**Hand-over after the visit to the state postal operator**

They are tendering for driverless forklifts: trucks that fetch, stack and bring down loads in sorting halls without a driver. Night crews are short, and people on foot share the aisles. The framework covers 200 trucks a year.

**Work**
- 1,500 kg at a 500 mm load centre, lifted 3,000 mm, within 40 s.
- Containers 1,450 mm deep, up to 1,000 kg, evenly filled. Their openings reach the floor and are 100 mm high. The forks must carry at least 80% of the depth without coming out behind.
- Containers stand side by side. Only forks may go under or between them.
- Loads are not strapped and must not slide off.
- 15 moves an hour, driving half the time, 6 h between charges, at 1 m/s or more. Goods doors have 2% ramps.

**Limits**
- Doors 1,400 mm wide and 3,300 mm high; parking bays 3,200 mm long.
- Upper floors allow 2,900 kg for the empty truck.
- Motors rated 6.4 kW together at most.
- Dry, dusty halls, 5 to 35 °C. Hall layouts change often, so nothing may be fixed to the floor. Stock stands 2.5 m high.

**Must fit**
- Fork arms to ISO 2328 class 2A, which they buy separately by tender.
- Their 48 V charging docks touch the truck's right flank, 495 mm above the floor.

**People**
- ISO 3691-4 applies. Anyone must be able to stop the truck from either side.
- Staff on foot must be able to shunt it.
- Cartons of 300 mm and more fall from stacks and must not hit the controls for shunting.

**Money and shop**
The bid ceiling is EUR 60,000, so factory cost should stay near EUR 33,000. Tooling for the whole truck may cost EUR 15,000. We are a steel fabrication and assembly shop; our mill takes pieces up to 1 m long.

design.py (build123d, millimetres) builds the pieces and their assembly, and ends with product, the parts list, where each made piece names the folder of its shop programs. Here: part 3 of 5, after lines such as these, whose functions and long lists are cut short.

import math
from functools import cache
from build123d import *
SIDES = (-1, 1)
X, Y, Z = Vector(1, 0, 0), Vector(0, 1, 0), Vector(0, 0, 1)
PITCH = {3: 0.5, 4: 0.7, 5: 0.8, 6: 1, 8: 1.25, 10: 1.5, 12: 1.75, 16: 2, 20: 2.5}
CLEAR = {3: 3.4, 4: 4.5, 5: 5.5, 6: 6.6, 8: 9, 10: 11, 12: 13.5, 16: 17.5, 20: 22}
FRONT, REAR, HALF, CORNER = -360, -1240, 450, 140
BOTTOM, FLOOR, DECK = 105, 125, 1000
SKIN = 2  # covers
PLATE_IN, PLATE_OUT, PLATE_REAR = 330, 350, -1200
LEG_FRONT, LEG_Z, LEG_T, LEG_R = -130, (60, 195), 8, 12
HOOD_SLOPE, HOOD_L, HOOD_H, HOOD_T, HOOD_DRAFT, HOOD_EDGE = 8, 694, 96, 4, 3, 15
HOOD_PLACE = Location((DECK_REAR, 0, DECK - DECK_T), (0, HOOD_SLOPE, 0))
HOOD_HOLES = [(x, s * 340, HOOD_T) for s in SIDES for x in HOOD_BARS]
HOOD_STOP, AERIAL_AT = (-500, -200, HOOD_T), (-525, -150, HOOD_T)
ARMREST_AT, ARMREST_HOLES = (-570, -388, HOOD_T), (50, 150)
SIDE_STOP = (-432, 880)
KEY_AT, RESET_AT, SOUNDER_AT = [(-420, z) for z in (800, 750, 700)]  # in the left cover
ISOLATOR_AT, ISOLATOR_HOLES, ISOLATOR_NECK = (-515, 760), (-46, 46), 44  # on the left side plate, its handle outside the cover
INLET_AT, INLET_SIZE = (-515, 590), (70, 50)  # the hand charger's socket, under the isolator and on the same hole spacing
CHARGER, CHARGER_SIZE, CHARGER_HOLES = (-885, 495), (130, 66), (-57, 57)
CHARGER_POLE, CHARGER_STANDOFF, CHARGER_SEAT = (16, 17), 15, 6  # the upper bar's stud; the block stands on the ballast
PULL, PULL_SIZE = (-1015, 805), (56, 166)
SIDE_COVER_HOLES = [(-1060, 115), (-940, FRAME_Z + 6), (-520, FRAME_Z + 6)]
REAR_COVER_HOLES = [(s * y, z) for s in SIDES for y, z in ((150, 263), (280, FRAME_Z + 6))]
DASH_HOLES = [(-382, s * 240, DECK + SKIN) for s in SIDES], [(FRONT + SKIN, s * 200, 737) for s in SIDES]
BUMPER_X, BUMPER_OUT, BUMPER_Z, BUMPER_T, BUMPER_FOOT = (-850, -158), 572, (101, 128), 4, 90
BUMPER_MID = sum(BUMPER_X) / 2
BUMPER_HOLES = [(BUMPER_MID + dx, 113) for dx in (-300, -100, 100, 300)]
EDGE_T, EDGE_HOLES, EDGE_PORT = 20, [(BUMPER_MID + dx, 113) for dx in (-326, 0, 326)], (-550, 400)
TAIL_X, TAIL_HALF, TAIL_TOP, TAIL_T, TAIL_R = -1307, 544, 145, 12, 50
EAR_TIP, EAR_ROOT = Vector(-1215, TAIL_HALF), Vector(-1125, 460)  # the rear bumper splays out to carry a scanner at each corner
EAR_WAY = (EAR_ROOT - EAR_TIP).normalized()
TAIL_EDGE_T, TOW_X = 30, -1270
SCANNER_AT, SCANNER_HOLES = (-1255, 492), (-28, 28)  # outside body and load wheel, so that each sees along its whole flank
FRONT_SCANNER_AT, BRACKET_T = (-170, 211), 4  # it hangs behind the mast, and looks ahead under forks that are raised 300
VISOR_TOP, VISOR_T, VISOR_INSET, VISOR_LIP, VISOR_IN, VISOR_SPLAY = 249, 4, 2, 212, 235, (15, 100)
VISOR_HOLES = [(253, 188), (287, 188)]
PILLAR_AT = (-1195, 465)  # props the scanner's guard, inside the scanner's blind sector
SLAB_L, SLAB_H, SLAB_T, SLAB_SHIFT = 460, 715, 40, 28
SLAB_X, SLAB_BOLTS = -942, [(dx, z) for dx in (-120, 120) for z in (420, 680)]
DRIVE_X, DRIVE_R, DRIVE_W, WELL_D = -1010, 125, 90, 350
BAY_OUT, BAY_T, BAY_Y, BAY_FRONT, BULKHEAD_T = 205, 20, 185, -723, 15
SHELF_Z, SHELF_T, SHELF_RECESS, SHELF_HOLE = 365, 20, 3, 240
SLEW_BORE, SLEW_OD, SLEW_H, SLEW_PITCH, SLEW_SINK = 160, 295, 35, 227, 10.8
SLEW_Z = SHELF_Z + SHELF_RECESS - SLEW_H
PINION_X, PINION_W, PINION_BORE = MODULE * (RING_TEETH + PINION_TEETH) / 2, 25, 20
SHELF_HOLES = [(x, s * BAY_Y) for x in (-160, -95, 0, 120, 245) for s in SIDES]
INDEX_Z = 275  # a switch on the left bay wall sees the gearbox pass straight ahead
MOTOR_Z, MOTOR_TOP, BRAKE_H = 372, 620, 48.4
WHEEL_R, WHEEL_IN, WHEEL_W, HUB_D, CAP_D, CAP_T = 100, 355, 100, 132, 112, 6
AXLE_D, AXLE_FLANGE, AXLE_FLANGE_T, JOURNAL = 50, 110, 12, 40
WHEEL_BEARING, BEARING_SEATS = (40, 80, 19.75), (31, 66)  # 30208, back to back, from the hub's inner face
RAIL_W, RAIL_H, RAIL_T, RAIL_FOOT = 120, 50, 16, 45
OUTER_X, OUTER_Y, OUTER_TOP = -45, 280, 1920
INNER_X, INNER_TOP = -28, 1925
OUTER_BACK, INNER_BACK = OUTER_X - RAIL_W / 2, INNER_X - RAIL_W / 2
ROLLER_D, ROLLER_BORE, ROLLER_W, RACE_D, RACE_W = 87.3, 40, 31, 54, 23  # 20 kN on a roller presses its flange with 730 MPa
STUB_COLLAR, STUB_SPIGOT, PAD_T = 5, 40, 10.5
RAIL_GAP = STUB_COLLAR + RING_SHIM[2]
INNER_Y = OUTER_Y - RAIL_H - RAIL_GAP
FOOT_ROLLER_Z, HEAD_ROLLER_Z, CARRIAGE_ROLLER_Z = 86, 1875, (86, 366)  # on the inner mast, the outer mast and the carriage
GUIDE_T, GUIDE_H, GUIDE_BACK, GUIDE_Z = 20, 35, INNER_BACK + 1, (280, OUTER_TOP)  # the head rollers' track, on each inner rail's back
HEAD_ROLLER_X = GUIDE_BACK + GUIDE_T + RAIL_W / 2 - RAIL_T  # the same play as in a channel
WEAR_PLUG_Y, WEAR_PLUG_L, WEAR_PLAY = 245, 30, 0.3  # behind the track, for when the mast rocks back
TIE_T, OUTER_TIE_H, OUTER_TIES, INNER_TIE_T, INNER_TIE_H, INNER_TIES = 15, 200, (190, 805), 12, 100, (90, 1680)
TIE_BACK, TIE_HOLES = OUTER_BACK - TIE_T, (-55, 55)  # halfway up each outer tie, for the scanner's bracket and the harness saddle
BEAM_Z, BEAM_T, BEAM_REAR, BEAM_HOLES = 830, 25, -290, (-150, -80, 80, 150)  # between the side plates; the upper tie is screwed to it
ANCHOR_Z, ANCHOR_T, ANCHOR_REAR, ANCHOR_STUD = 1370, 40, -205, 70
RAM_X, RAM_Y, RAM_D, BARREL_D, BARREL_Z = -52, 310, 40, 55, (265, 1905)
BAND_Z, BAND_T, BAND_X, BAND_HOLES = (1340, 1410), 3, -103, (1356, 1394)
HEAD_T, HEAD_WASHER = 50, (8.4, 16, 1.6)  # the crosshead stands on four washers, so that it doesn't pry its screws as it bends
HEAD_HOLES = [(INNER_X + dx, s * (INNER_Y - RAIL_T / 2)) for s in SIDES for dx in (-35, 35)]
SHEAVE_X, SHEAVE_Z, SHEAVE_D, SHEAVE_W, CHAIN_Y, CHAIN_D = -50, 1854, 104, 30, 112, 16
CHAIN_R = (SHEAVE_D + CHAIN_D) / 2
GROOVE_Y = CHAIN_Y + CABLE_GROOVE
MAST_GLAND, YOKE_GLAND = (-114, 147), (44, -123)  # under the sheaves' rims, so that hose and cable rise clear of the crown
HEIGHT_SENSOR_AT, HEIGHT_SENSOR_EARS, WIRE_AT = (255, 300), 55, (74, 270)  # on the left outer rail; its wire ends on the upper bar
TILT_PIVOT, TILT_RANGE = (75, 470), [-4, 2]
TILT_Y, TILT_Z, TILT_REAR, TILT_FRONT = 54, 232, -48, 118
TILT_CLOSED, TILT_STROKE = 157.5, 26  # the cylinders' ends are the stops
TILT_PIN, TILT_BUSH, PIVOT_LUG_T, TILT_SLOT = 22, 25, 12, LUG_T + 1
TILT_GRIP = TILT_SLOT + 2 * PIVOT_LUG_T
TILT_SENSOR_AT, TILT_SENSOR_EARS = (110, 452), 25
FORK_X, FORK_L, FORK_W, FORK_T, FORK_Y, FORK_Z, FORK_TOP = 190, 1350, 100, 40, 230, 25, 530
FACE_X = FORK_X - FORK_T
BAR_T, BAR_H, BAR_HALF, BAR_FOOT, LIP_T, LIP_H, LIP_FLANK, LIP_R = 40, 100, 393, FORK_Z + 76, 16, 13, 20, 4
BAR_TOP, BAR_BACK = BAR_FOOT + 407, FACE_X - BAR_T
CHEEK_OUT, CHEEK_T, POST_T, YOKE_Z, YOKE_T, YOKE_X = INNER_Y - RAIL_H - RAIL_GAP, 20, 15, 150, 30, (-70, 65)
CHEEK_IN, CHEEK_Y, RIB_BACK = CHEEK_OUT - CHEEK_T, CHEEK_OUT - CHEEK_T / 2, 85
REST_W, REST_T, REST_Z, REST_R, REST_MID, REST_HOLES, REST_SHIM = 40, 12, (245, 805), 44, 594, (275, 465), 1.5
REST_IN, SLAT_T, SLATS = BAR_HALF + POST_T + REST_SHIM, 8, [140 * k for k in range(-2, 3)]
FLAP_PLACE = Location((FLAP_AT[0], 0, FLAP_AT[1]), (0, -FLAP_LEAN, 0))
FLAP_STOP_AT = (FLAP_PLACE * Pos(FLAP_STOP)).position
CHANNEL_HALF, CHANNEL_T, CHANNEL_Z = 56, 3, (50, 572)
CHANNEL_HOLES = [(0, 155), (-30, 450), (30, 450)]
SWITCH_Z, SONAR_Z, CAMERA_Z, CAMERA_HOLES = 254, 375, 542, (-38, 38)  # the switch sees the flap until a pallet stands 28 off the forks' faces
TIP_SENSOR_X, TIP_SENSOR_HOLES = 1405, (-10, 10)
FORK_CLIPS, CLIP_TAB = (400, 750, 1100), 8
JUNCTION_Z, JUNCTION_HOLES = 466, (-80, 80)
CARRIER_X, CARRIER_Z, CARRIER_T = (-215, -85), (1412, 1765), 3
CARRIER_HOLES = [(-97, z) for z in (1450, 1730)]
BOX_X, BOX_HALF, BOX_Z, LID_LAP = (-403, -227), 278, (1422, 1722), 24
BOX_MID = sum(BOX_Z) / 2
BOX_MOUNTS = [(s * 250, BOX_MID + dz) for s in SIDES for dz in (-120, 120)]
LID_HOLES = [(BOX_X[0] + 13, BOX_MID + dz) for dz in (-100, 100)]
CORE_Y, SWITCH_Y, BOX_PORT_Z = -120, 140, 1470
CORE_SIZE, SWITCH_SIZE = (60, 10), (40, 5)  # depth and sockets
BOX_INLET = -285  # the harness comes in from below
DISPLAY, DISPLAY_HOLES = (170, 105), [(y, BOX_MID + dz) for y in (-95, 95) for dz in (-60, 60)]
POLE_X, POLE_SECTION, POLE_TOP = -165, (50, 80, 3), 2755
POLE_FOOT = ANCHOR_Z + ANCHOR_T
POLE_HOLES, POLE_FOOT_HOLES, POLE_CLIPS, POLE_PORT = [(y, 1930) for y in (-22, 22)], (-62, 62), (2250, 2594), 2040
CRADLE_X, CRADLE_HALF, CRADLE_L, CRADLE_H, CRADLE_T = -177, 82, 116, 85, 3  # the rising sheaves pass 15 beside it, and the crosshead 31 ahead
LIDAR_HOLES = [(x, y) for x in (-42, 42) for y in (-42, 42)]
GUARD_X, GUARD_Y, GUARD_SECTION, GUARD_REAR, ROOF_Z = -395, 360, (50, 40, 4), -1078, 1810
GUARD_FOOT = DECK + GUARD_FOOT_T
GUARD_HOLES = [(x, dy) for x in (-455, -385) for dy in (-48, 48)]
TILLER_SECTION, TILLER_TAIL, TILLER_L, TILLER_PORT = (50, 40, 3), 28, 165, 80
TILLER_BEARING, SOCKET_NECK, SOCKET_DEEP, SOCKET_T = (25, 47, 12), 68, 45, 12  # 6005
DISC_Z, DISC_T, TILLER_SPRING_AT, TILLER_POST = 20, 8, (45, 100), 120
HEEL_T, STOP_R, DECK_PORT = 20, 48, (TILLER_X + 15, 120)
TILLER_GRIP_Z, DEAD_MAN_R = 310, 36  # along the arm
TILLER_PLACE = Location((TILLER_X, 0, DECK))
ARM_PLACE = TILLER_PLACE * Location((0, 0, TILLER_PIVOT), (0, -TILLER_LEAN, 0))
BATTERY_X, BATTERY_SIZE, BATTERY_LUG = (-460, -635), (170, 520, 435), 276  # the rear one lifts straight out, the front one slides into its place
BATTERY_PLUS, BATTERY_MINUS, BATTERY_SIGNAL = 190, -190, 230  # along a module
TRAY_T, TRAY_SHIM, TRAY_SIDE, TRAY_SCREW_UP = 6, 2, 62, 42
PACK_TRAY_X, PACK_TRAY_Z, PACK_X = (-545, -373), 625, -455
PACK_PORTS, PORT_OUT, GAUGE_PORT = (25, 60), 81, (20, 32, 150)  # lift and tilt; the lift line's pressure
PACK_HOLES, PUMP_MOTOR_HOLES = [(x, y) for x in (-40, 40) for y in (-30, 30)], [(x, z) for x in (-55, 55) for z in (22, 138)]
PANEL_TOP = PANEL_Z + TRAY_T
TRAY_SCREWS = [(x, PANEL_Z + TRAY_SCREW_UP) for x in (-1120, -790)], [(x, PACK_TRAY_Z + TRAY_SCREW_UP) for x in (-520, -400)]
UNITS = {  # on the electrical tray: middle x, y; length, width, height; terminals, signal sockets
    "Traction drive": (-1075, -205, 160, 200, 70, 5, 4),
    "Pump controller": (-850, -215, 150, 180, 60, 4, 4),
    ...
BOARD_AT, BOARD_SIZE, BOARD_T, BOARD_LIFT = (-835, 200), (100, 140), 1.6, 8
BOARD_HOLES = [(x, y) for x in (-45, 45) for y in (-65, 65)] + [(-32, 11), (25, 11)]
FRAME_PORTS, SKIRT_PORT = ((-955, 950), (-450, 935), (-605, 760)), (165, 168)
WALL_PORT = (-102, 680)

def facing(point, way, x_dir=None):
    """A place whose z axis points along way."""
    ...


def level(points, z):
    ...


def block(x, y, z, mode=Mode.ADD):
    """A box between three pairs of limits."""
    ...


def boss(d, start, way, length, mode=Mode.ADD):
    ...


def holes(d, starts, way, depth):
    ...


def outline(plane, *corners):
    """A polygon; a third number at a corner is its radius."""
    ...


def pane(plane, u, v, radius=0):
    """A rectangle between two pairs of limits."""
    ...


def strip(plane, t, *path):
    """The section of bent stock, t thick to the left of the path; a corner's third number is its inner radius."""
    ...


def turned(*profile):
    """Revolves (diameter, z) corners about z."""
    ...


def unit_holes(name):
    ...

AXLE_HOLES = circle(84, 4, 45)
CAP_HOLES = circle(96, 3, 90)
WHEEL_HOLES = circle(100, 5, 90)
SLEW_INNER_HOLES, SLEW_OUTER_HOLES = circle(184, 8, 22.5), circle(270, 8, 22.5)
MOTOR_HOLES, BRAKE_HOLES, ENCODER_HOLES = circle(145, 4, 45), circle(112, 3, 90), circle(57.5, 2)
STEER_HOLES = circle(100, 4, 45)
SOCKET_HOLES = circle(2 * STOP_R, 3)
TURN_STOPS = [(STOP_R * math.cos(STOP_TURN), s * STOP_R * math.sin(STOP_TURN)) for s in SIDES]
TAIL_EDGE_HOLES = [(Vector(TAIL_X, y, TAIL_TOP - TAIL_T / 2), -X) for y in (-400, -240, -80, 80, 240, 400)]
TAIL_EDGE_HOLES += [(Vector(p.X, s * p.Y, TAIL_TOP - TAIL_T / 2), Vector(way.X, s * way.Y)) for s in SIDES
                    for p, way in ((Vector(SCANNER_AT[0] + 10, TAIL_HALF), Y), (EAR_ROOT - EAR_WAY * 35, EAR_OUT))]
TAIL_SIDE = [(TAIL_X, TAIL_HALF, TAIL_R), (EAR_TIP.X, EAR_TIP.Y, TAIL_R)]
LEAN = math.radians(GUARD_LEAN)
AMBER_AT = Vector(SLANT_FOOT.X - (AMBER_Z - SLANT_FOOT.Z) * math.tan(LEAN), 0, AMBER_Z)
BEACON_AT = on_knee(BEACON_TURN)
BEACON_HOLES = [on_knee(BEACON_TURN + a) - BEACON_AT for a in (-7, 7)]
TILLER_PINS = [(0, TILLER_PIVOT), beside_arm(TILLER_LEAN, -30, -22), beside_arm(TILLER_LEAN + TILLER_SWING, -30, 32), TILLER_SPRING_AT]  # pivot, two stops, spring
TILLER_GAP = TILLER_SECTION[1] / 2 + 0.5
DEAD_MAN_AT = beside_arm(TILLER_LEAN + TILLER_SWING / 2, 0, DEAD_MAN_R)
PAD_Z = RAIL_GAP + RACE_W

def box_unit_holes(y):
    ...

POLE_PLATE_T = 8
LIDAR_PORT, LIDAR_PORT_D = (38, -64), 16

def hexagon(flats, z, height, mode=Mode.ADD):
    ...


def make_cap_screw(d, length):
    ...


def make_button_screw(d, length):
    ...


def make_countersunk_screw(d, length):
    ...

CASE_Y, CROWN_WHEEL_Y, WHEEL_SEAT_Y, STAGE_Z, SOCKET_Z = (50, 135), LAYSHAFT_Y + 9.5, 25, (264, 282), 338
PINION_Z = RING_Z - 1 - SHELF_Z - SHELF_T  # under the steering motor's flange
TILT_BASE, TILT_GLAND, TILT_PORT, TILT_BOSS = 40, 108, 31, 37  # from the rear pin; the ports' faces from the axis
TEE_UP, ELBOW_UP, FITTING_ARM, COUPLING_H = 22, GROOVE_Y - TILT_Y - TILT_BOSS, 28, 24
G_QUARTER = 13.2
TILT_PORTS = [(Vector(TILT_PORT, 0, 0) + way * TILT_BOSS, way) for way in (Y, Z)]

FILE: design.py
def make_tilt_rod():  # about its fork's pin
    with BuildPart() as rod:
        boss(50, (TILT_BASE - TILT_CLOSED, 0, 0), X, TILT_GLAND - TILT_BASE + 2)
        extrude(outline(Plane.XZ, (TILT_GLAND + 2 - TILT_CLOSED, -21), (21, -21, 20), (21, 21, 20), (TILT_GLAND + 2 - TILT_CLOSED, 21)), TILT_GRIP / 2, both=True)
        block((RIB_BACK - TILT_FRONT - 4, 21), (-TILT_SLOT / 2, TILT_SLOT / 2), (-25, 25), Mode.SUBTRACT)
        holes(TILT_PIN, [(0, -TILT_GRIP / 2, 0)], Y, TILT_GRIP)
    return rod.part


def make_valve_block():  # with the gear pump on its back
    with BuildPart() as valves:
        block((-65, 65), (-45, 45), (0, 150))
        for x in (-40, 0, 40):
            boss(34, (x, 0, 150), Z, 42)  # coils: lower, tilt forward, tilt back
        for z in PACK_PORTS:
            boss(22, (PORT_OUT, 0, z), -X, 16)
        holes(G_QUARTER, [(PORT_OUT, 0, z) for z in PACK_PORTS], -X, 14)
        holes(G_QUARTER, [GAUGE_PORT], -Z, 14)
        boss(60, (0, 45, 88), Y, 80)
        holes(8, level(PACK_HOLES, 0), Z, 18)
        holes(6, [(x, -45, z) for x, z in PUMP_MOTOR_HOLES], Y, 18)
    return valves.part


def make_pump_motor():
    with BuildPart() as motor:
        boss(128, (0, -45, 80), -Y, 205)
        fillet(motor.edges().group_by(Axis.Y)[0], 12)
        extrude(pane(Plane.XZ.offset(45), (-65, 65), (12, 148), 10), 10, dir=-Y)
        holes(CLEAR[6], [(x, -45, z) for x, z in PUMP_MOTOR_HOLES], -Y, 10)
        for x in (-18, 18):
            boss(12, (x, -215, 135), Z, 24)  # terminals
    return motor.part


def make_oil_tank():
    with BuildPart() as tank:
        extrude(pane(Plane.XZ.offset(-45), (-80, 80), (6, 170), 25), 255, dir=Y)
        boss(40, (0, 250, 168), Z, 22)  # filler and breather
        extrude(pane(Plane.XZ.offset(-48), (-77, 77), (9, 167), 22), 249, dir=Y, mode=Mode.SUBTRACT)
        holes(60, [(0, 45, 88)], Y, 3)
    return tank.part


# Electrics


def make_battery():
    length, width, height = BATTERY_SIZE
    with BuildPart() as battery:
        extrude(pane(Plane.XY, (-length / 2, length / 2), (-width / 2, width / 2), 6), height, dir=Z)
        extrude(pane(Plane.XY, (-30, 30), (-BATTERY_LUG - 14, BATTERY_LUG + 14), 6), 15, dir=Z)
        holes(10, [(0, s * BATTERY_LUG, 0) for s in SIDES], Z, 15)
        for d, y in ((14, BATTERY_SIGNAL), (24, BATTERY_PLUS), (20, BATTERY_MINUS)):  # the poles differ in size, so that a lead fits only its own
            boss(d, (0, y, height), Z, 16)
        for s in SIDES:
            extrude(pane(Plane.XY.offset(height), (-50, 50), (s * 100, s * 120), 5), 25, dir=-Z, mode=Mode.SUBTRACT)  # grips
    return battery.part


def terminal(name, k):
    """The top of a tray unit's stud, from the unit's middle."""
    length, width, height, count, sockets = UNITS[name][2:]
    return Vector(length / 2 - 14, (width - 56) * (k / (count - 1) - 0.5), height)


def signal(name, k):
    """The top of one of its signal sockets, which stand in rows behind the studs."""
    length, width, height, count, sockets = UNITS[name][2:]
    across = min(sockets, (width - 56) // 22 + 1)
    return Vector(length / 2 - 14 - 22 * (k // across + bool(count)), 22 * (k % across - (across - 1) / 2), height)


def tray_unit(name, ribs=0):
    """A case on a base plate, with its terminals on top."""
    length, width, height, count, sockets = UNITS[name][2:]
    with BuildPart() as unit:
        extrude(pane(Plane.XY, (-length / 2, length / 2), (-width / 2, width / 2), 4), 5, dir=Z)
        extrude(pane(Plane.XY, (-length / 2, length / 2), (15 - width / 2, width / 2 - 15), 5), height - 10, dir=Z)
        with Locations(*[terminal(name, k) - Z * 5 for k in range(count)], *[signal(name, k) - Z * 5 for k in range(sockets)]):
            Cylinder(6.5, 10)
        for k in range(ribs):
            block((8 + 12 * k - length / 2, 14 + 12 * k - length / 2), (-width / 2, width / 2), (height - 18, height), Mode.SUBTRACT)
        holes(CLEAR[5], level(unit_holes(name), 0), Z, 5)
    return unit.part


def make_traction_drive():
    return tray_unit("Traction drive", 9)


def make_pump_controller():
    return tray_unit("Pump controller", 8)


def make_steering_drive():
    return tray_unit("Steering drive", 4)


def make_converter():
    return tray_unit("Converter", 4)


def make_safety_relay():
    return tray_unit("Safety relay")


def make_main_contactor():
    return tray_unit("Main contactor")


def make_main_fuse():
    return tray_unit("Main fuse")


def make_precharge_relay():
    return tray_unit("Precharge relay")


def make_can_hub():
    return tray_unit("CAN hub")


ISOLATOR_STUDS = [(-47, y, 55) for y in (-16, 16)]


def make_battery_isolator():  # from the side plate's face
    cover = HALF - PLATE_OUT
    with BuildPart() as isolator:
        add(eared_case(70, 70, 75, ISOLATOR_HOLES[1], 6))
        for point in ISOLATOR_STUDS:
            boss(13, point, X, 12)
        boss(ISOLATOR_NECK, (0, 0, 75), Z, cover - 72)
        block((-6, 6), (-20, 20), (cover, cover + 20))  # handle
    return isolator.part


INLET_LEADS = [(-INLET_SIZE[0] / 2 - 12, y, 55) for y in (16, -16, 0)]  # plus, minus and pilot


def make_charging_socket():  # from the side plate's face
    face = HALF - PLATE_OUT + 4
    with BuildPart() as inlet:
        add(eared_case(*INLET_SIZE, face, ISOLATOR_HOLES[1], 6))
        for d, point in zip((13, 13, 8), INLET_LEADS):
            boss(d, point, X, 12)
        holes(10, [(x, 0, face) for x in (-18, 18)], -Z, 35)  # the contacts lie out of a finger's reach
        holes(5, [(0, 12, face)], -Z, 25)
    return inlet.part


def make_charge_contactor():
    return tray_unit("Charge contactor")


def make_branch_fuses():
    return tray_unit("Branch fuses")


def box_socket(depth, sockets, k):
    return Vector(-depth * (k // 5 + 1) / (sockets / 5 + 1), 21 * (k % 5 - 2), -72)


def box_unit(depth, sockets):
    with BuildPart() as unit:
        block((0, -4), (-70, 70), (-75, 75))
        extrude(pane(Plane.YZ, (-70, 70), (-60, 60), 5), depth, dir=-X)
        for k in range(sockets):
            boss(14, box_socket(depth, sockets, k), Z, 12)
        holes(CLEAR[4], [(0, y, z - BOX_MID - 40) for y, z in box_unit_holes(0)], -X, 4)
    return unit.part


def make_core_controller():
    return box_unit(*CORE_SIZE)


def make_ethernet_switch():
    return box_unit(*SWITCH_SIZE)


def make_display():  # from the lid's inner face
    with BuildPart() as display:
        extrude(pane(Plane.YZ, (-102, 102), (-67, 67), 5), 30, dir=X)
        extrude(pane(Plane.YZ, (0.5 - DISPLAY[0] / 2, DISPLAY[0] / 2 - 0.5), (0.5 - DISPLAY[1] / 2, DISPLAY[1] / 2 - 0.5), 3), 3, dir=-X)
        holes(4, [(0, y, z - BOX_MID) for y, z in DISPLAY_HOLES], X, 10)
    return display.part


LIDAR_BASE = 82


def make_lidar_base():
    with BuildPart() as base:
        extrude(pane(Plane.XY, (-53, 53), (-53, 53), 10), LIDAR_BASE, dir=Z)
        chamfer(base.edges().group_by(Axis.Z)[-1], 6)
        block((LIDAR_PORT[0] - 9, LIDAR_PORT[0] + 9), (-50, LIDAR_PORT[1] - 9), (30, 52))  # angled M12 plug
        holes(5, level(LIDAR_HOLES, 0), Z, 12)
    return base.part


def make_lidar_window():
    with BuildPart() as head:
        turned((0, 0), (84, 0), (84, 8), (72, 10), (72, 48), (76, 50), (76, 57), (70, 60), (0, 60))
    return head.part


def make_safety_scanner(base=34):  # the front one, which sees further, has a higher base
    with BuildPart() as scanner:
        extrude(pane(Plane.XY, (-40, 40), (-40, 40), 16), base, dir=Z)
        turned((0, base), (60, base), (74, base + 34), (78, base + 34), (78, base + 46), (0, base + 46))
        holes(5, [(x, 0, 0) for x in SCANNER_HOLES], Z, 12)
    return scanner.part

def make_side_edge():
    (low, top), middle = BUMPER_Z, BUMPER_MID
    with BuildPart() as edge:
        extrude(outline(Plane.YZ, (0, low), (EDGE_T, low, 7), (EDGE_T, top - 3, 7), (0, top - 3)), BUMPER_X[1] - middle, both=True)
        holes(CLEAR[4], [(x - middle, 0, z) for x, z in EDGE_HOLES], Y, EDGE_T)
        holes(10, [(x - middle, 4, z) for x, z in EDGE_HOLES], Y, EDGE_T)
    return edge.part


def make_rear_edge():
    end = EAR_ROOT - EAR_WAY * 6
    half = [*TAIL_SIDE, (end.X, end.Y, 0)]
    with BuildPart() as edge:
        extrude(strip(Plane.XY.offset(TAIL_TOP - 18), TAIL_EDGE_T, *[(x, -y, r) for x, y, r in half[::-1]], *half), 24, dir=Z)
        for point, way in TAIL_EDGE_HOLES:
            holes(CLEAR[4], [point], way, TAIL_EDGE_T)
            holes(10, [point + way * 4], way, TAIL_EDGE_T)
    return edge.part


def make_stop_body():  # 22 mm panel button, from the panel's face
    with BuildPart() as body:
        turned((0, -13), (22, -13), (22, 0), (29.5, 0), (29.5, 10), (27.5, 11), (18.3, 11), (18.3, 5), (0, 5))
    return body.part


def make_stop_head():
    with BuildPart() as head:
        revolve(outline(Plane.XZ, (0, 10), (9.1, 10), (9.1, 20), (20, 20, 1.5), (20, 39, 9.5), (0, 39)), Axis.Z)
    return head.part


def make_stop_contacts():
    with BuildPart() as contacts:
        extrude(pane(Plane.XY.offset(-13), (-14.75, 14.75), (-14.75, 14.75), 2), 6, dir=-Z)
        for s in SIDES:
            block((s * 0.15, s * 9.85), (-19, 19), (-47, -19))
    return contacts.part


def panel_device():
    """Head and contacts as one, for a 22.3 hole, from the panel's face."""
    turned((0, -40), (19, -40), (19, -13), (22, -13), (22, 0), (29.5, 0), (29.5, 4), (27.5, 5), (0, 5))


def make_key_switch():
    with BuildPart() as body:
        panel_device()
        block((-1, 1), (-5, 5), (-8, 5), Mode.SUBTRACT)
    return body.part


def make_reset_button():
    with BuildPart() as body:
        panel_device()
        boss(22, (0, 0, 5), Z, 3)
    return body.part


def make_sounder():
    with BuildPart() as body:
        panel_device()
        holes(6, [(0, 0, 5)], -Z, 8)
    return body.part


def make_beacon_foot():  # from the post's outer face
    with BuildPart() as foot:
        boss(52, (0, 0, 0), -Y, 5)
        boss(54, (32, 0, 10), -Y, 58)
        fillet(foot.edges().group_by(Axis.Y)[0], 14)
        boss(20, (32, -32, 10), Z, 70)
        boss(50, (32, -32, 80), Z, 20)
        holes(CLEAR[4], BEACON_HOLES, -Y, 5)
    return foot.part


def make_beacon_lens():
    with BuildPart() as lens:
        boss(56, (32, -32, 100), Z, 132)
        fillet(lens.edges().group_by(Axis.Z)[-1], 8)
    return lens.part


def make_amber_lamp():  # y runs along the post
    with BuildPart() as lamp:
        with BuildSketch():
            SlotOverall(96, 56, rotation=90)
        extrude(amount=34)
        fillet(lamp.edges().group_by(Axis.Z)[-1], 14)
        holes(CLEAR[4], [(0, y, 0) for y in (-28, 28)], Z, 34)
        holes(8.5, [(0, y, 6) for y in (-28, 28)], Z, 34)
    return lamp.part


def make_aerial():
    with BuildPart() as aerial:
        turned((0, -14), (12, -14), (12, 0), (22, 0), (22, 8), (15, 12), (12, 66), (8, 70), (0, 70))
    return aerial.part


CHARGER_BACK = PLATE_OUT + 2 * SLAB_T + CHARGER_STANDOFF - HALF


def make_charging_block():  # from the cover's face; y points up
    (w, h), (x, y) = (size / 2 for size in CHARGER_SIZE), CHARGER_POLE
    with BuildPart() as pad:
        extrude(pane(Plane.XY.offset(16), (-w, w), (-h, h), 5), 16 - CHARGER_BACK, dir=-Z)
        extrude(pane(Plane.XY.offset(CHARGER_BACK), (-34, 34), (-h, h), 4), 30, dir=-Z)  # terminal cover
        for s in SIDES:
            block((-48, 48), (s * y - 9, s * y + 9), (12, 16), Mode.SUBTRACT)
            block((s * x - 11, s * x + 11), (s * y - 11, h), (CHARGER_BACK - 26, CHARGER_BACK - 4), Mode.SUBTRACT)  # each pole's stud and lug have a room of their own, open at the top
            holes(8, [(s * x, s * y, 12)], -Z, 24)
        with Locations(*[(along, 0, 16) for along in CHARGER_HOLES]):
            CounterBoreHole(CLEAR[6] / 2, 5.5, 16 - CHARGER_SEAT)
    return pad.part


def make_charging_bar():
    with BuildPart() as bar:
        block((-48, 48), (-9, 9), (12, 18))
        boss(8, (CHARGER_POLE[0], 0, 12), -Z, 40)  # its stud
    return bar.part


def make_flush_pull():  # from the cover's face; y points up
    w, h = (size / 2 for size in PULL_SIZE)
    with BuildPart() as pull:
        extrude(pane(Plane.XY, (-w - 5, w + 5), (-h - 5, h + 5), 8), 2, dir=Z)
        extrude(pane(Plane.XY, (-w, w), (-h, h), 4), 14, dir=-Z)
        for s in SIDES:
            extrude(outline(Plane.XZ, (s * w, -SKIN), (s * (w + 0.8), -SKIN), (s * w, -8)), 15, both=True)  # barbs
        extrude(pane(Plane.XY.offset(2), (1.5 - w, w - 1.5), (1.5 - h, h - 1.5), 3), 14.5, dir=-Z, mode=Mode.SUBTRACT)
    return pull.part


def make_tiller_head():  # about the arm's pivot
    w, h, wall = TILLER_SECTION
    rows = [(TILLER_L, 54, 46), (205, 74, 84), (260, 72, 96), (305, 58, 84)]  # along the arm, depth, width
    with BuildPart() as head:
        for z, depth, width in rows:
            with BuildSketch(Plane.XY.offset(z)):
                RectangleRounded(depth, width, 0.25 * depth)
        loft()
        with BuildLine() as loop:
            FilletPolyline((0, -20, 195), (0, -105, 208), (0, -115, TILLER_GRIP_Z), (0, 115, TILLER_GRIP_Z), (0, 105, 208), (0, 20, 195), radius=36)
        with BuildSketch(Plane(loop.wire() @ 0, z_dir=loop.wire() % 0)):
            Circle(14)
        sweep(path=loop.wire())
        block((-14, 14), (-34, 34), (300, 345))
        extrude(pane(Plane.XY.offset(TILLER_L), (wall + 0.2 - w / 2, w / 2 - wall - 0.2), (wall - h / 2, h / 2 - wall), wall), 34, dir=-Z)
        holes(6, [(0, -h / 2, TILLER_L - 20)], Y, h)
    return head.part


def make_belly_button():
    with BuildPart() as button:
        extrude(outline(Plane.XZ, (-27, 305), (27, 305), (24, 372, 18), (-24, 372, 18)), 38, both=True)
        block((-14, 14), (-34, 34), (300, 345), Mode.SUBTRACT)
        holes(28.6, [(0, -38, TILLER_GRIP_Z)], Y, 76)
    return button.part


@cache
def make_barrel_sensor(d, reach, tail):
    """A threaded sensor; its nut bears on z = 0."""
    with BuildPart() as sensor:
        boss(d, (0, 0, -tail), Z, tail + reach)
        hexagon(d + 5, 0, 4)
    return sensor.part


def make_pallet_camera():  # from the channel's back
    with BuildPart() as camera:
        extrude(pane(Plane.YZ, (-46, 46), (-20, 20), 6), 42, dir=-X)
        for y in (-17, 17):
            boss(18, (0, y, 0), X, 2)
        holes(4, [(0, y, 0) for y in CAMERA_HOLES], -X, 10)
    return camera.part


def eared_case(length, width, height, spread, screw):
    with BuildPart() as case:
        extrude(pane(Plane.XY, (-length / 2, length / 2), (-width / 2, width / 2), 4), height, dir=Z)
        extrude(pane(Plane.XY, (-10, 10), (-spread - 8, spread + 8), 4), 5, dir=Z)
        holes(CLEAR[screw], [(0, s * spread, 0) for s in SIDES], Z, 5)
    return case.part


def make_junction_box():
    return eared_case(56, 140, 36, JUNCTION_HOLES[1], 5)


def make_inclinometer():
    return eared_case(40, 36, 24, TILT_SENSOR_EARS, 5)


WIRE_OUT = Vector(WIRE_AT[1] - HEIGHT_SENSOR_AT[0], 59, WIRE_AT[0] - OUTER_X - RAIL_W / 2)


def make_height_encoder():  # from the rail's front; y points up
    with BuildPart() as encoder:
        add(eared_case(48, 90, 72, HEIGHT_SENSOR_EARS, 5))
        boss(12, WIRE_OUT, -Y, 14)  # the wire's outlet
    return encoder.part


def make_flat_sensor():
    with BuildPart() as sensor:
        extrude(pane(Plane.XY, (-18, 18), (-10, 10), 2), 11, dir=Z)
        holes(CLEAR[4], [(x, 0, 0) for x in TIP_SENSOR_HOLES], Z, 11)
        holes(7.5, [(x, 0, 6) for x in TIP_SENSOR_HOLES], Z, 5)
    return sensor.part


def make_cable_saddle(half, high, spread, screw):  # from the face that it is screwed to
    with BuildPart() as saddle:
        extrude(strip(Plane.YZ, 1, (-spread - 8, 0), (-half, 0, 1), (-half, high, 3), (half, high, 3), (half, 0, 1), (spread + 8, 0)), 8, both=True)
        holes(CLEAR[screw], [(0, s * spread, 0) for s in SIDES], Z, 1)
    return saddle.part


def make_cable_clip():  # from the fork's side
    with BuildPart() as clip:
        extrude(strip(Plane.YZ, 0.8, (-CLIP_TAB - 5, 0), (-2.6, 0, 0.8), (-2.6, 5.4, 2), (2.6, 5.4, 2), (2.6, 0)), 5, both=True)
        holes(CLEAR[4], [(0, -CLIP_TAB, 0)], Z, 0.8)
    return clip.part


# Where the copies lie


def at(x=0, y=0, z=0):
    return Location((x, y, z))


def pair(y, x=0, z=0):
    return [at(x, s * y, z) for s in SIDES]


def outward(x, y, z, way=1):
    """A place on each side whose z axis points away from the middle (or toward it)."""
    return [facing((x, s * y, z), s * way * Y, X) for s in SIDES]


def heads(points, way, on=Location()):
    """Places for screws whose heads bear at these points and face that way."""
    return [on * facing(p, way) for p in points]


def rows(places, points, way=Z):
    return [head for place in places for head in heads(points, way, place)]


FLIP = Rot(180, 0, 0)  # the same piece serves the other side upside down
DRIVE = at(DRIVE_X)
STEER_MOTOR = at(DRIVE_X + PINION_X, 0, SHELF_Z + SHELF_T)
WHEEL_SEAT = facing((DRIVE_X, WHEEL_SEAT_Y, DRIVE_R), -Y, X)
PACK = at(PACK_X, 0, PACK_TRAY_Z + TRAY_T)
AXLES, HUBS = outward(0, PLATE_OUT, WHEEL_R), outward(0, WHEEL_IN, WHEEL_R)
HUB_BEARINGS = [hub * place for hub in HUBS for place in (at(z=BEARING_SEATS[0]), at(z=BEARING_SEATS[1] + WHEEL_BEARING[2]) * FLIP)]
SLABS = [Location((SLAB_X, s * (PLATE_IN - SLAB_T * (k + 0.5)), 0), (0, 0, 180)) for s in SIDES for k in range(3)]
SLABS += [at(SLAB_X, s * (PLATE_OUT + SLAB_T * (k + 0.5))) for s, k in ((-1, 0), (1, 0), (1, 1))]
BATTERIES = [at(BATTERY_X[0], 0, FLOOR), at(BATTERY_X[1], 0, FLOOR) * Rot(0, 0, 180)]  # the rear one is turned round: its plus lies beside the front one's minus
SLAB_HEADS = [facing((SLAB_X + dx, s * (PLATE_OUT + 2 * SLAB_T), z), s * Y) for s in SIDES for dx, z in SLAB_BOLTS]
SLAB_NUTS = [facing((SLAB_X + dx, s * (PLATE_IN - 3 * SLAB_T), z), -s * Y) for s in SIDES for dx, z in SLAB_BOLTS]
STUBS = (outward(OUTER_X, INNER_Y, FOOT_ROLLER_Z) + outward(HEAD_ROLLER_X, OUTER_Y - RAIL_T, HEAD_ROLLER_Z, -1)
         + [place for z in CARRIAGE_ROLLER_Z for place in outward(INNER_X, CHEEK_OUT, z)] + outward(SHEAVE_X, CHAIN_Y - RACE_W / 2 - RAIL_GAP, SHEAVE_Z))
WEAR_PLUGS = heads([(GUIDE_BACK - WEAR_PLAY, s * WEAR_PLUG_Y, HEAD_ROLLER_Z) for s in SIDES], -X)
ROLLERS = [stub * at(z=RAIL_GAP) for stub in STUBS]
ANCHORS = pair(CHAIN_Y, SHEAVE_X - CHAIN_R, ANCHOR_Z + ANCHOR_T) + pair(CHAIN_Y, SHEAVE_X + CHAIN_R, YOKE_Z + YOKE_T)
ANCHOR_NUTS = [anchor * facing((0, 0, -t), -Z, X) for anchor, t in zip(ANCHORS, (ANCHOR_T, ANCHOR_T, YOKE_T, YOKE_T))]
GLANDS = pair(MAST_GLAND[1], MAST_GLAND[0], ANCHOR_Z + ANCHOR_T) + [at(*YOKE_GLAND, YOKE_Z + YOKE_T)]
BEAM_HEADS = heads([(OUTER_BACK, y, BEAM_Z) for y in BEAM_HOLES], X)
TILT_JOINTS = [(TILT_PIVOT[0], CHEEK_Y, TILT_PIVOT[1]), (TILT_REAR, TILT_Y, TILT_Z), (TILT_FRONT, TILT_Y, TILT_Z)]
TILT_PINS = [place * at(z=TILT_GRIP / 2) for joint in TILT_JOINTS for place in outward(*joint)]
TILT_BARRELS = pair(TILT_Y, TILT_REAR, TILT_Z)
SIDE_PORTS, TOP_PORTS = ([barrel * facing(point, way, X.cross(way)) for barrel in TILT_BARRELS] for point, way in TILT_PORTS)
BANDS = [at(RAM_X, -RAM_Y, sum(BAND_Z) / 2) * FLIP, at(RAM_X, RAM_Y, sum(BAND_Z) / 2)]
LEGS = [at(0, -PLATE_OUT, sum(LEG_Z) / 2) * FLIP, at(0, PLATE_OUT, sum(LEG_Z) / 2)]
BUMPERS = [Location((BUMPER_MID, s * HALF, 0), (0, 0, 90 - 90 * s)) for s in SIDES]
STOPS = [(place, SKIN) for place in outward(SIDE_STOP[0], HALF, SIDE_STOP[1])] + [(HOOD_PLACE * at(*HOOD_STOP), HOOD_T)]
AMBERS = [facing(AMBER_AT + Y * s * (GUARD_Y + GUARD_SECTION[1] / 2), s * Y, (math.cos(LEAN), 0, math.sin(LEAN))) for s in SIDES]
BEACON = Location(BEACON_AT - Y * (GUARD_Y + GUARD_SECTION[1] / 2))
CHARGE_PAD, PULL_PLACE = (facing((x, -HALF, z), -Y, X) for x, z in (CHARGER, PULL))
TIP_SENSORS = outward(TIP_SENSOR_X, FORK_Y - FORK_W / 2, FORK_Z + FORK_T / 2, -1)
SADDLES = [facing((POLE_X + POLE_SECTION[0] / 2, 0, z), X, -Z) for z in POLE_CLIPS]
HARNESS_SADDLE = facing((TIE_BACK, 0, OUTER_TIES[1] + OUTER_TIE_H / 2), -X, Z)
JUNCTION, INCLINOMETER = facing((BAR_BACK, 0, JUNCTION_Z), -X, Z), facing((BAR_BACK, *TILT_SENSOR_AT), -X, Y)
HEIGHT_ENCODER = facing((OUTER_X + RAIL_W / 2, *HEIGHT_SENSOR_AT), X, Y)
FRONT_SCANNER = Location((FRONT_SCANNER_AT[0], 0, FRONT_SCANNER_AT[1]), (180, 0, 90))
INDEX_SWITCH = facing((DRIVE_X, BAY_Y - BAY_T / 2, INDEX_Z), -Y, X)
ISOLATOR, INLET = (facing((x, PLATE_OUT, z), Y, X) for x, z in (ISOLATOR_AT, INLET_AT))
DEAD_MAN = TILLER_PLACE * facing((DEAD_MAN_AT[0], TILLER_GAP + DISC_T, DEAD_MAN_AT[1]), Y)
TILLER_GRIP, FLAP_GRIP = 2 * (TILLER_GAP + DISC_T), 2 * CHANNEL_HALF
TILLER_PIN_PLACES = [TILLER_PLACE * facing((x, -TILLER_GRIP / 2, z), -Y, -Z) for x, z in TILLER_PINS]
FLAP_PIN_PLACES = [facing(point - Y * CHANNEL_HALF, -Y, -X) for point in (FLAP_PLACE.position, FLAP_STOP_AT)]
TILLER_BEARINGS = [TILLER_PLACE * at(z=z) for z in (SOCKET_T - TILLER_BEARING[2], -SOCKET_DEEP)]
ENCODERS = [DRIVE * at(z=MOTOR_TOP + BRAKE_H), TILLER_PLACE * at(z=-SOCKET_DEEP) * FLIP]
ON_TRAY = {name: at(*unit[:2], PANEL_TOP) for name, unit in UNITS.items()}
HOOD_SLEEVES = heads(HOOD_HOLES, Z, HOOD_PLACE)
BATTERY_TOP = FLOOR + BATTERY_SIZE[2] + 16
STANDOFFS = [at(BOARD_AT[0] + x, BOARD_AT[1] + y, PANEL_TOP) for x, y in BOARD_HOLES]
LIDAR = at(CRADLE_X, 0, POLE_TOP + CRADLE_T)
CORE, SWITCH = (at(BOX_X[1] - SKIN, y, BOX_MID + 40) for y in (CORE_Y, SWITCH_Y))

TEE, TILT_OUTLET = (PACK * facing((PORT_OUT, 0, z), X, -Z) for z in PACK_PORTS)
GAUGE = PACK * at(*GAUGE_PORT)
CLIPS = [facing((x, s * (FORK_Y - FORK_W / 2), FORK_Z + FORK_T / 2 - CLIP_TAB), -s * Y, -s * X) for s in SIDES for x in FORK_CLIPS]
TRAY_HEADS = [place for pairs in TRAY_SCREWS for x, z in pairs for place in outward(x, PLATE_OUT, z)]
REST_HEADS = [place for z in REST_HOLES for place in outward(FACE_X - BAR_T / 2, REST_IN + REST_T, z)]
PLATE_GROMMETS = [facing((FRAME_PORTS[k][0], s * PLATE_OUT, FRAME_PORTS[k][1]), s * Y) for k, s in ((0, -1), (1, -1), (1, 1), (2, 1))]
PILLARS = pair(PILLAR_AT[1], PILLAR_AT[0], TAIL_TOP)
PILLAR_H = VISOR_TOP - VISOR_T - TAIL_TOP
KEY, RESET, SOUNDER = (facing((x, HALF, z), Y, X) for x, z in (KEY_AT, RESET_AT, SOUNDER_AT))
POST = ARM_PLACE * facing((TILLER_SECTION[0] / 2, 0, TILLER_POST), X)
POLE_GROMMETS = [facing((POLE_X + s * POLE_SECTION[0] / 2, 0, z), s * X) for s, z in zip(SIDES, (BOX_PORT_Z, POLE_PORT))]
UNIT_MOUNTS = [(y, z) for unit in (CORE_Y, SWITCH_Y) for y, z in box_unit_holes(unit)]
SHEET_NUTS = heads([(BOX_X[1], y, z) for y, z in UNIT_MOUNTS], X) + [facing((x, s * (BOX_HALF - SKIN), z), -s * Y) for s in SIDES for x, z in LID_HOLES]

SCREWS = {  # standard, size, length, places
    "Battery screw, thread lock": ("ISO4762", 10, 35, heads([(x, s * BATTERY_LUG, BOTTOM) for x in BATTERY_X for s in SIDES], -Z)),
    "Shelf screw, thread lock": ("ISO4762", 10, 40, heads(level(SHELF_HOLES, SHELF_Z + SHELF_T), Z, DRIVE)),
    "Index switch screw, thread lock": ("ISO4762", 4, 16, heads([(x, 0, 6) for x in TIP_SENSOR_HOLES], Z, INDEX_SWITCH)),
    "Isolator screw, thread lock": ("ISO4762", 6, 16, heads([(0, y, 5) for y in ISOLATOR_HOLES], Z, ISOLATOR)),
    "Charging socket screw, thread lock": ("ISO4762", 6, 16, heads([(0, y, 5) for y in ISOLATOR_HOLES], Z, INLET)),
    "Gearbox screw, thread lock": ("ISO4762", 10, 65, heads(level(SLEW_INNER_HOLES, SLEW_Z + SLEW_H - SLEW_SINK), Z, DRIVE)),
    "Slewing ring screw, thread lock": ("ISO4762", 10, 40, heads(level(SLEW_OUTER_HOLES, SHELF_Z + SHELF_T), Z, DRIVE)),
    "Motor screw, thread lock": ("ISO4762", 8, 30, heads(level(MOTOR_HOLES, MOTOR_Z + 14), Z, DRIVE)),
    "Brake screw, thread lock": ("ISO4762", 6, 60, heads(level(BRAKE_HOLES, MOTOR_TOP + BRAKE_H), Z, DRIVE)),
    "Encoder screw": ("ISO4762", 4, 12, rows(ENCODERS, level(ENCODER_HOLES, 5))),
    "Wheel screw, thread lock": ("ISO4762", 12, 35, heads(level(WHEEL_HOLES, 18), Z, WHEEL_SEAT)),
    "Steering motor screw, thread lock": ("ISO4762", 6, 25, heads(level(STEER_HOLES, 12), Z, STEER_MOTOR)),
    "Pinion screw, thread lock": ("ISO4762", 6, 16, heads([(0, 0, PINION_Z - 2)], -Z, STEER_MOTOR)),
    "Pack screw, thread lock": ("ISO4762", 8, 20, heads(level(PACK_HOLES, -TRAY_T), -Z, PACK)),
    "Pump motor screw, thread lock": ("ISO4762", 6, 25, heads([(x, -55, z) for x, z in PUMP_MOTOR_HOLES], -Y, PACK)),
    "Unit screw": ("ISO4762", 5, 10, [head for name in UNITS for head in heads(level(unit_holes(name), 5), Z, ON_TRAY[name])]),
    "Board screw": ("ISO4762", 3, 6, rows(STANDOFFS, [(0, 0, BOARD_LIFT + BOARD_T)])),
    "Tray screw, thread lock": ("ISO4762", 6, 30, TRAY_HEADS),
    "Pad screw, thread lock": ("ISO10642", 8, 25, rows(STUBS, [(0, 0, PAD_Z + PAD_T - 1.04)])),
    "Crosshead screw, thread lock": ("ISO4762", 8, 70, heads(level(HEAD_HOLES, INNER_TOP + HEAD_T), Z)),
    "Ram screw, thread lock": ("ISO4762", 12, 70, pair(RAM_Y, RAM_X, INNER_TOP + HEAD_T)),
    "Band screw, thread lock": ("ISO7380", 10, 20, [place for z in BAND_HOLES for place in outward(BAND_X, RAM_Y + BARREL_D / 2 + BAND_T, z)]),
    "Axle screw, thread lock": ("ISO4762", 12, 30, rows(AXLES, level(AXLE_HOLES, AXLE_FLANGE_T))),
    "Cap screw": ("ISO10642", 4, 12, rows(HUBS, level(CAP_HOLES, WHEEL_W - 0.02))),
    "Backrest screw, thread lock": ("ISO4762", 12, 25, REST_HEADS),
    "Channel screw, thread lock": ("ISO4762", 8, 16, heads([(FACE_X + CHANNEL_T, y, z) for y, z in CHANNEL_HOLES], X)),
    "Camera screw, thread lock": ("ISO7380", 4, 10, heads([(FACE_X + CHANNEL_T, y, CAMERA_Z) for y in CAMERA_HOLES], X)),
    "Junction screw": ("ISO4762", 5, 12, heads([(0, y, 5) for y in JUNCTION_HOLES], Z, JUNCTION)),
    "Tip sensor screw": ("ISO4762", 4, 12, rows(TIP_SENSORS, [(x, 0, 6) for x in TIP_SENSOR_HOLES])),
    "Inclinometer screw": ("ISO4762", 5, 12, heads([(0, s * TILT_SENSOR_EARS, 5) for s in SIDES], Z, INCLINOMETER)),
    "Height encoder screw, thread lock": ("ISO4762", 5, 12, heads([(0, s * HEIGHT_SENSOR_EARS, 5) for s in SIDES], Z, HEIGHT_ENCODER)),
    "Bracket screw, thread lock": ("ISO4762", 6, 16, heads([(TIE_BACK - BRACKET_T, y, OUTER_TIES[0] + OUTER_TIE_H / 2) for y in TIE_HOLES], -X)),
    "Front scanner screw, nylon patch": ("ISO4762", 5, 12, heads([(x, 0, -BRACKET_T) for x in SCANNER_HOLES], -Z, FRONT_SCANNER)),  # liquid thread lock would crack the scanner's case
    "Harness screw, thread lock": ("ISO7380", 6, 10, heads([(0, y, 1) for y in TIE_HOLES], Z, HARNESS_SADDLE)),
    "Pole foot screw, thread lock": ("ISO4762", 8, 20, [at(POLE_X, y, POLE_FOOT + POLE_PLATE_T) for y in POLE_FOOT_HOLES]),
    "Pole screw, thread lock": ("ISO4762", 8, 12, heads([(POLE_X + POLE_SECTION[0] / 2 - POLE_SECTION[2], y, z) for y, z in POLE_HOLES], -X)),
    "Lidar screw, thread lock": ("ISO4762", 5, 12, heads(level(LIDAR_HOLES, -CRADLE_T), -Z, LIDAR)),
    "Clip screw, thread lock": ("ISO7380", 4, 6, rows(CLIPS, [(0, -CLIP_TAB, 0.8)])),
    "Saddle screw": ("ISO7380", 3, 6, rows(SADDLES, [(0, y, 1) for y in (-22, 22)])),
    "Carrier screw, thread lock": ("ISO7380", 6, 12, [place for x, z in CARRIER_HOLES for place in outward(x, OUTER_Y + CARRIER_T, z)]),
    "Box screw, thread lock": ("ISO7380", 6, 10, heads([(BOX_X[1] - SKIN, y, z) for y, z in BOX_MOUNTS], -X)),
    "Controller screw": ("ISO7380", 4, 10, heads([(BOX_X[1] - SKIN - 4, y, z) for y, z in UNIT_MOUNTS], -X)),
    "Display screw": ("ISO7380", 4, 10, heads([(BOX_X[0] - 2 * SKIN, y, z) for y, z in DISPLAY_HOLES], -X)),
    "Lid screw": ("ISO7380", 4, 8, [place for x, z in LID_HOLES for place in outward(x, BOX_HALF + SKIN, z)]),
    "Guard screw, thread lock": ("ISO4762", 10, 20, [at(x, s * GUARD_Y + dy, GUARD_FOOT) for s in SIDES for x, dy in GUARD_HOLES]),
    "Lamp screw": ("ISO4762", 4, 12, rows(AMBERS, [(0, y, 6) for y in (-28, 28)]) + heads([p - Y * 5 for p in BEACON_HOLES], -Y, BEACON)),
    "Socket screw, thread lock": ("ISO10642", 6, 20, heads(level(SOCKET_HOLES, SOCKET_T - 0.03), Z, TILLER_PLACE)),
    "Tiller stop screw, thread lock": ("ISO4762", 6, 8, heads([(-STOP_R, 0, DISC_Z)], -Z, TILLER_PLACE) + heads(level(TURN_STOPS, SOCKET_T), Z, TILLER_PLACE)),
    "Tiller head screw": ("ISO7380", 6, 12, [ARM_PLACE * place for place in outward(0, TILLER_SECTION[1] / 2, TILLER_L - 20)]),
    "Dash screw, thread lock": ("ISO7380", 6, 10, heads(DASH_HOLES[0], Z) + heads(DASH_HOLES[1], X)),
    "Cover screw, thread lock": ("ISO7380", 6, 12, [place for x, z in SIDE_COVER_HOLES for place in outward(x, HALF, z)] + heads([(REAR, y, z) for y, z in REAR_COVER_HOLES], -X)),
    "Charger screw": ("ISO4762", 6, 20, heads([(x, 0, CHARGER_SEAT) for x in CHARGER_HOLES], Z, CHARGE_PAD)),
    "Hood screw": ("ISO7380", 6, 30, rows(HOOD_SLEEVES, [(0, 0, 1.5)])),
    "Bumper screw, thread lock": ("ISO4762", 8, 20, [place for x, z in BUMPER_HOLES for place in outward(x, HALF + BUMPER_T, z)]),
    "Scanner screw": ("ISO4762", 5, 20, heads([(SCANNER_AT[0] + x, s * SCANNER_AT[1], TAIL_TOP - TAIL_T) for s in SIDES for x in SCANNER_HOLES], -Z)),
    "Scanner guard screw, thread lock": ("ISO7380", 6, 12, heads([(REAR + SKIN - VISOR_T, s * y, z) for s in SIDES for y, z in VISOR_HOLES], -X) + rows(PILLARS, [(0, 0, PILLAR_H + VISOR_T)])),
    "Edge screw": ("ISO7380", 4, 10, [place for x, z in EDGE_HOLES for place in outward(x, BUMPER_OUT + 4, z)] + [facing(p + way * 4, way) for p, way in TAIL_EDGE_HOLES]),
}
ARMREST_SCREWS = heads([(x, 0, -HOOD_T) for x in ARMREST_HOLES], -Z, HOOD_PLACE * at(*ARMREST_AT))


def make_armrest_screw():
    with BuildPart() as screw:
        turned((0, -16), (1, -16), (4.8, -12.2), (4.8, 0), (9.1, 0), (9.1, 2.3), (6.1, 4), (0, 4))
    return screw.part


def screws(name):
    standard, d, length, places = SCREWS[name]
    screw = {"ISO4762": make_cap_screw, "ISO7380": make_button_screw, "ISO10642": make_countersunk_screw}[standard](d, length)
    return [place * screw for place in places]


def copies(places, piece):
    return [place * piece for place in places]


# Words for the product's tables

DARK, PALE, BLACK, ZINC, BRIGHT = "#2e3233 paint", "#d9dade paint", "black plastic", "zinc steel", "steel"
PLATE, MILD, SHEET, ALLOY = "structural steel S355", "mild steel S235", "steel DC01", "alloy steel 42CrMo4"
CHAIN, HOSE, LEAD, POWER = "blackened steel", "black rubber", "#1c1c1c plastic", "#d9661f plastic"


def xyz(point):
    return [round(c, 3) for c in Vector(point)]


def each(name, *numbers):
    """Copies by name: those numbered, or every screw of that name."""
    return [f"{name}-{n}" for n in numbers or range(1, len(SCREWS[name][3]) + 1)]


def some(names, *numbers):
    return [copy for name in names for copy in each(name, *numbers)]


def made(material, finish, *names):
    return {name: {"folder": name.lower().replace(" ", "_"), "material": material, "finish": finish} for name in names}


def bought(sold_as, material, finish, grams, *threads, **words):
    entry = {"bought": sold_as, "material": material, "finish": finish, "grams": grams, **words}
    return {**entry, "threads": sum(threads, [])} if threads else entry


def thread(d, starts, way, length, male=False, pitch=None):
    return [{"male": male, "d": d, "pitch": pitch or PITCH[d], "from": xyz(p), "to": xyz(Vector(p) + way * length)} for p in starts]


def joined(how, firsts, seconds):
    """Every first copy to every second one."""
    return [[a, b, how] for a in firsts for b in seconds]


def paired(how, firsts, seconds):
    return [[a, b, how] for a, b in zip(firsts, seconds)]

def hinge(name, on, moves, point, axis, **words):
    return {"name": name, "type": "hinge", "on": on, "moves": moves, "at": xyz(point), "axis": xyz(axis), **words}


def slide(name, on, moves, point, axis, limits, **words):
    return {"name": name, "type": "slide", "on": on, "moves": moves, "at": xyz(point), "axis": xyz(axis), "range": limits, **words}


def put(way, travel, *names):
    return {"put": list(names), "from": xyz(way), "travel": travel}


def put_sides(travel, *names, way=1):
    """The first half of these from the right, the second from the left (or both from inboard)."""
    half = len(names) // 2
    return [put(-way * Y, travel, *names[:half]), put(way * Y, travel, *names[half:])]


def screw_in(name, *numbers):
    """One step for each direction that these screws come from."""
    standard, d, length, places = SCREWS[name]
    ways = {}
    for n in numbers or range(1, len(places) + 1):
        ways.setdefault(tuple(xyz(places[n - 1].z_axis.direction)), []).append(f"{name}-{n}")
    return [put(way, length + 2, *names) for way, names in ways.items()]


def group(name, way, travel, *steps):
    """Built aside, then brought in."""
    return [{"group": name, "steps": list(steps)}, put(way, travel, f"@{name}")]


def cable(d, finish, *route, bend=None):
    """Straight runs with round bends; a body's name in the route carries the points after it."""
    body, points = "frame", []
    for item in route:
        if isinstance(item, str):
            body = item
        else:
            points.append((body, Vector(item)))
    runs = [b - a for (_, a), (_, b) in zip(points, points[1:])]
    through = [[points[0][0], xyz(points[0][1]), xyz(runs[0].normalized())]]
    for k, (before, after) in enumerate(zip(runs, runs[1:])):
        body, corner = points[k + 1]
        room = [run.length * (0.95 if end else 0.48) for run, end in ((before, k == 0), (after, k == len(runs) - 2))]
        cut = min((bend or 4 * d) * math.tan(math.radians(before.get_angle(after)) / 2), *room)
        for run, step in ((before, -cut), (after, cut))[cut < 0.5:]:
            through.append([body, xyz(corner + run.normalized() * step), xyz(run.normalized())])
    through.append([points[-1][0], xyz(points[-1][1]), xyz(runs[-1].normalized())])
    return {"d": d, "finish": finish, "through": through}


def over_sheave(y, radius, last=180):
    turns = [math.radians(a) for a in (0, 45, 90, 135, last)]
    return [["inner mast", xyz((SHEAVE_X - radius * math.cos(a), y, SHEAVE_Z + radius * math.sin(a))), xyz((math.sin(a), 0, math.cos(a)))] for a in turns]


def lift_chain(y):
    """Leaf chain LH1044, 66 kN: from the outer mast over a sheave on the inner mast to the carriage."""
    ends = ["frame", [SHEAVE_X - CHAIN_R, y, ANCHOR_Z + ANCHOR_T + 60], [0, 0, 1]], ["carriage", [SHEAVE_X + CHAIN_R, y, YOKE_Z + YOKE_T + 60], [0, 0, -1]]
    return {"d": CHAIN_D, "finish": CHAIN, "through": [ends[0], *over_sheave(y, CHAIN_R), ends[1]]}


def stud(name, k):
    return ON_TRAY[name].position + terminal(name, k)


def socket(name, k):
    return ON_TRAY[name].position + signal(name, k)


SAFE_CIRCUITS = ("24 V in", "24 V safe", "board inputs", "charge contactor", "precharge", "mirror contact", "traction off", "steering off", "pump off",
                 "right stop", "left stop", "hood stop", "right edge", "left edge", "rear edge", "right scanner", "left scanner", "front scanner",
                 "dead man", "mode", "reset", "sounder", "speed", "steering index", "fork height", "CAN", "charging plug")


def safe(circuit):
    """Each circuit has a socket of its own on the safety controller."""
    return socket("Safety relay", SAFE_CIRCUITS.index(circuit))


def spot(place, *point):
    return (place * Pos(*point)).position


def plug(point):
    return Vector(BOARD_AT[0] + point[0], BOARD_AT[1] + point[1], PANEL_TOP + BOARD_LIFT + BOARD_T)


def core(k):
    return CORE.position + box_socket(*CORE_SIZE, k)


def switch(k):
    return SWITCH.position + box_socket(*SWITCH_SIZE, k)


def rise(point, z):
    """From a terminal straight up or down to that height."""
    return [point, (point.X, point.Y, z)]


def drop(point, z):
    return rise(point, z)[::-1]


def arch(d, finish, start, end, z):
    return cable(d, finish, *rise(start, z), *drop(end, z))


def to_drive_unit(d, finish, start, lane, *last):
    """Down the steering axis through the tray's port, so that steering only twists it."""
    x, y = DRIVE_X + lane[0], lane[1]
    return cable(d, finish, *rise(start, 1000), (x, y, 1000), (x, y, 800), "drive unit", *last)


def past_shaft(side, lane):
    """Forward along a side plate, so that the batteries' shaft stays free."""
    y, z = side * (298 + 8 * (lane % 4)), 966 - 10 * (lane // 4)
    return [(-745, y, z), (-525, y, z)]


def to_front(d, finish, start, side, lane, *last):
    """From the electrical tray to something under the deck or beyond it."""
    return cable(d, finish, *rise(start, 1000), *past_shaft(side, lane), *last)


def through_wall(across):
    y, z = WALL_PORT[0] + across, WALL_PORT[1]
    return [(-500, y - 150, 900), (-381, y, 850), (-381, y, z), (-315, y, z)]


def behind_mast(y):
    """Up through the mast beam's notch and under the harness saddle."""
    return [(-230, y, 690), (TIE_BACK - 7, y, 760), (TIE_BACK - 7, y, 1010), (-160, y, 1120)]


def to_box(d, start, lane, y, end):
    return to_front(d, LEAD, start, -1, lane, *through_wall(y), *behind_mast(y), (-160, y, 1300), (BOX_INLET, y, 1330), (BOX_INLET, y, 1490), *drop(end, 1490))


def to_side(d, start, side, lane, *last):
    """Through the side plate's front port, to something behind a side cover."""
    (x, z), dx, dz = FRAME_PORTS[1], 7 * (lane % 3 - 1), 7 * (lane % 2) - 3
    return to_front(d, LEAD, start, side, lane, (-495, side * 285, z), (x + dx, side * 285, z + dz), (x + dx, side * 380, z + dz), *last)


def to_panel(d, start, side, lane, where, deep):
    return to_side(d, start, side, lane, (where[0], side * 380, where[1]), (where[0], side * (HALF - deep), where[1]))


def battery(n, y):
    return spot(BATTERIES[n], 0, y, BATTERY_TOP - FLOOR)


def to_isolator(k, *first):
    (x, z), end = FRAME_PORTS[2], spot(ISOLATOR, *ISOLATOR_STUDS[k])
    z += 7 if end.Z > z else -7
    return cable(12, POWER, *first, (x, 290, z), (x, end.Y, z), end)


def from_charger(s, finish, end):
    """From the upper or the lower bar's stud, out of the slab's window and up behind the cover."""
    (x, z), dx, gap = FRAME_PORTS[0], s * CHARGER_POLE[0], -(PLATE_OUT + 2 * SLAB_T + HALF - SKIN) / 2
    start = spot(CHARGE_PAD, dx, s * CHARGER_POLE[1] + 4, CHARGER_BACK - 15)
    return cable(9, finish, *rise(start, 550), (start.X, gap, 600), (start.X, gap, 880), (x + dx / 2, -410, z), (x + dx / 2, -290, z), (-940, -130, 995), *drop(end, 995))


def from_inlet(k, d, finish, dx, dz, end):
    """From the charging socket through the isolator's port, and up behind the batteries."""
    (x, z), start, y = FRAME_PORTS[2], spot(INLET, *INLET_LEADS[k]), 274 - 12 * k
    return cable(d, finish, start, (x + dx, start.Y, start.Z), (x + dx, 385, z + dz), (x + dx, y, z + dz), (-731, y, z + dz), (-731, y, 995), *drop(end, 995))


def from_rear(d, side, lane, end, *first):
    """Through the skirt and up behind the drive unit."""
    y, z = side * SKIRT_PORT[0] + lane, SKIRT_PORT[1]
    return cable(d, LEAD, *first, (-1275, y, z), (-1214, y, z), (-1214, y, 450), (-1188, 0.8 * y, 550), (-1188, 0.8 * y, 1010), *drop(end, 1010))


def over_mast(d, finish, side, first, last, leaves):
    """From its gland in the anchor beam over a sheave, beside the chain."""
    y, radius = side * GROOVE_Y, (SHEAVE_D + d) / 2
    up = cable(d, finish, *first, *[(MAST_GLAND[0], side * MAST_GLAND[1], z) for z in (1300, 1440)])
    return {**up, "through": up["through"] + over_sheave(y, radius, leaves) + cable(d, finish, *last)["through"]}


def carriage_cable():
    """It hangs in a loose bow, is gripped in the yoke, and loops up to the junction box."""
    x, y = YOKE_GLAND
    first = [*rise(switch(0), 1475), (BOX_INLET - 20, 0, 1475), (BOX_INLET - 20, 0, 1300), (-230, -MAST_GLAND[1], 1240), (MAST_GLAND[0], -MAST_GLAND[1], 1240)]
    last = ["carriage", (x, y, 260), (x, y, 90), (82, -22, 90), (82, -22, 200), "fork carrier", (94, -22, 300), (94, -22, JUNCTION_Z - 28)]
    return over_mast(9, "#55585a plastic", -1, first, last, 168)


def tilt_hose():
    end = spot(SIDE_PORTS[1], FITTING_ARM, 0, ELBOW_UP)
    first = [spot(TILT_OUTLET, 0, 0, COUPLING_H), (-300, 0, TILT_OUTLET.position.Z), *behind_mast(32)]
    return over_mast(10, HOSE, 1, first, ["left tilt barrel", end + Z * 10, end], 180)
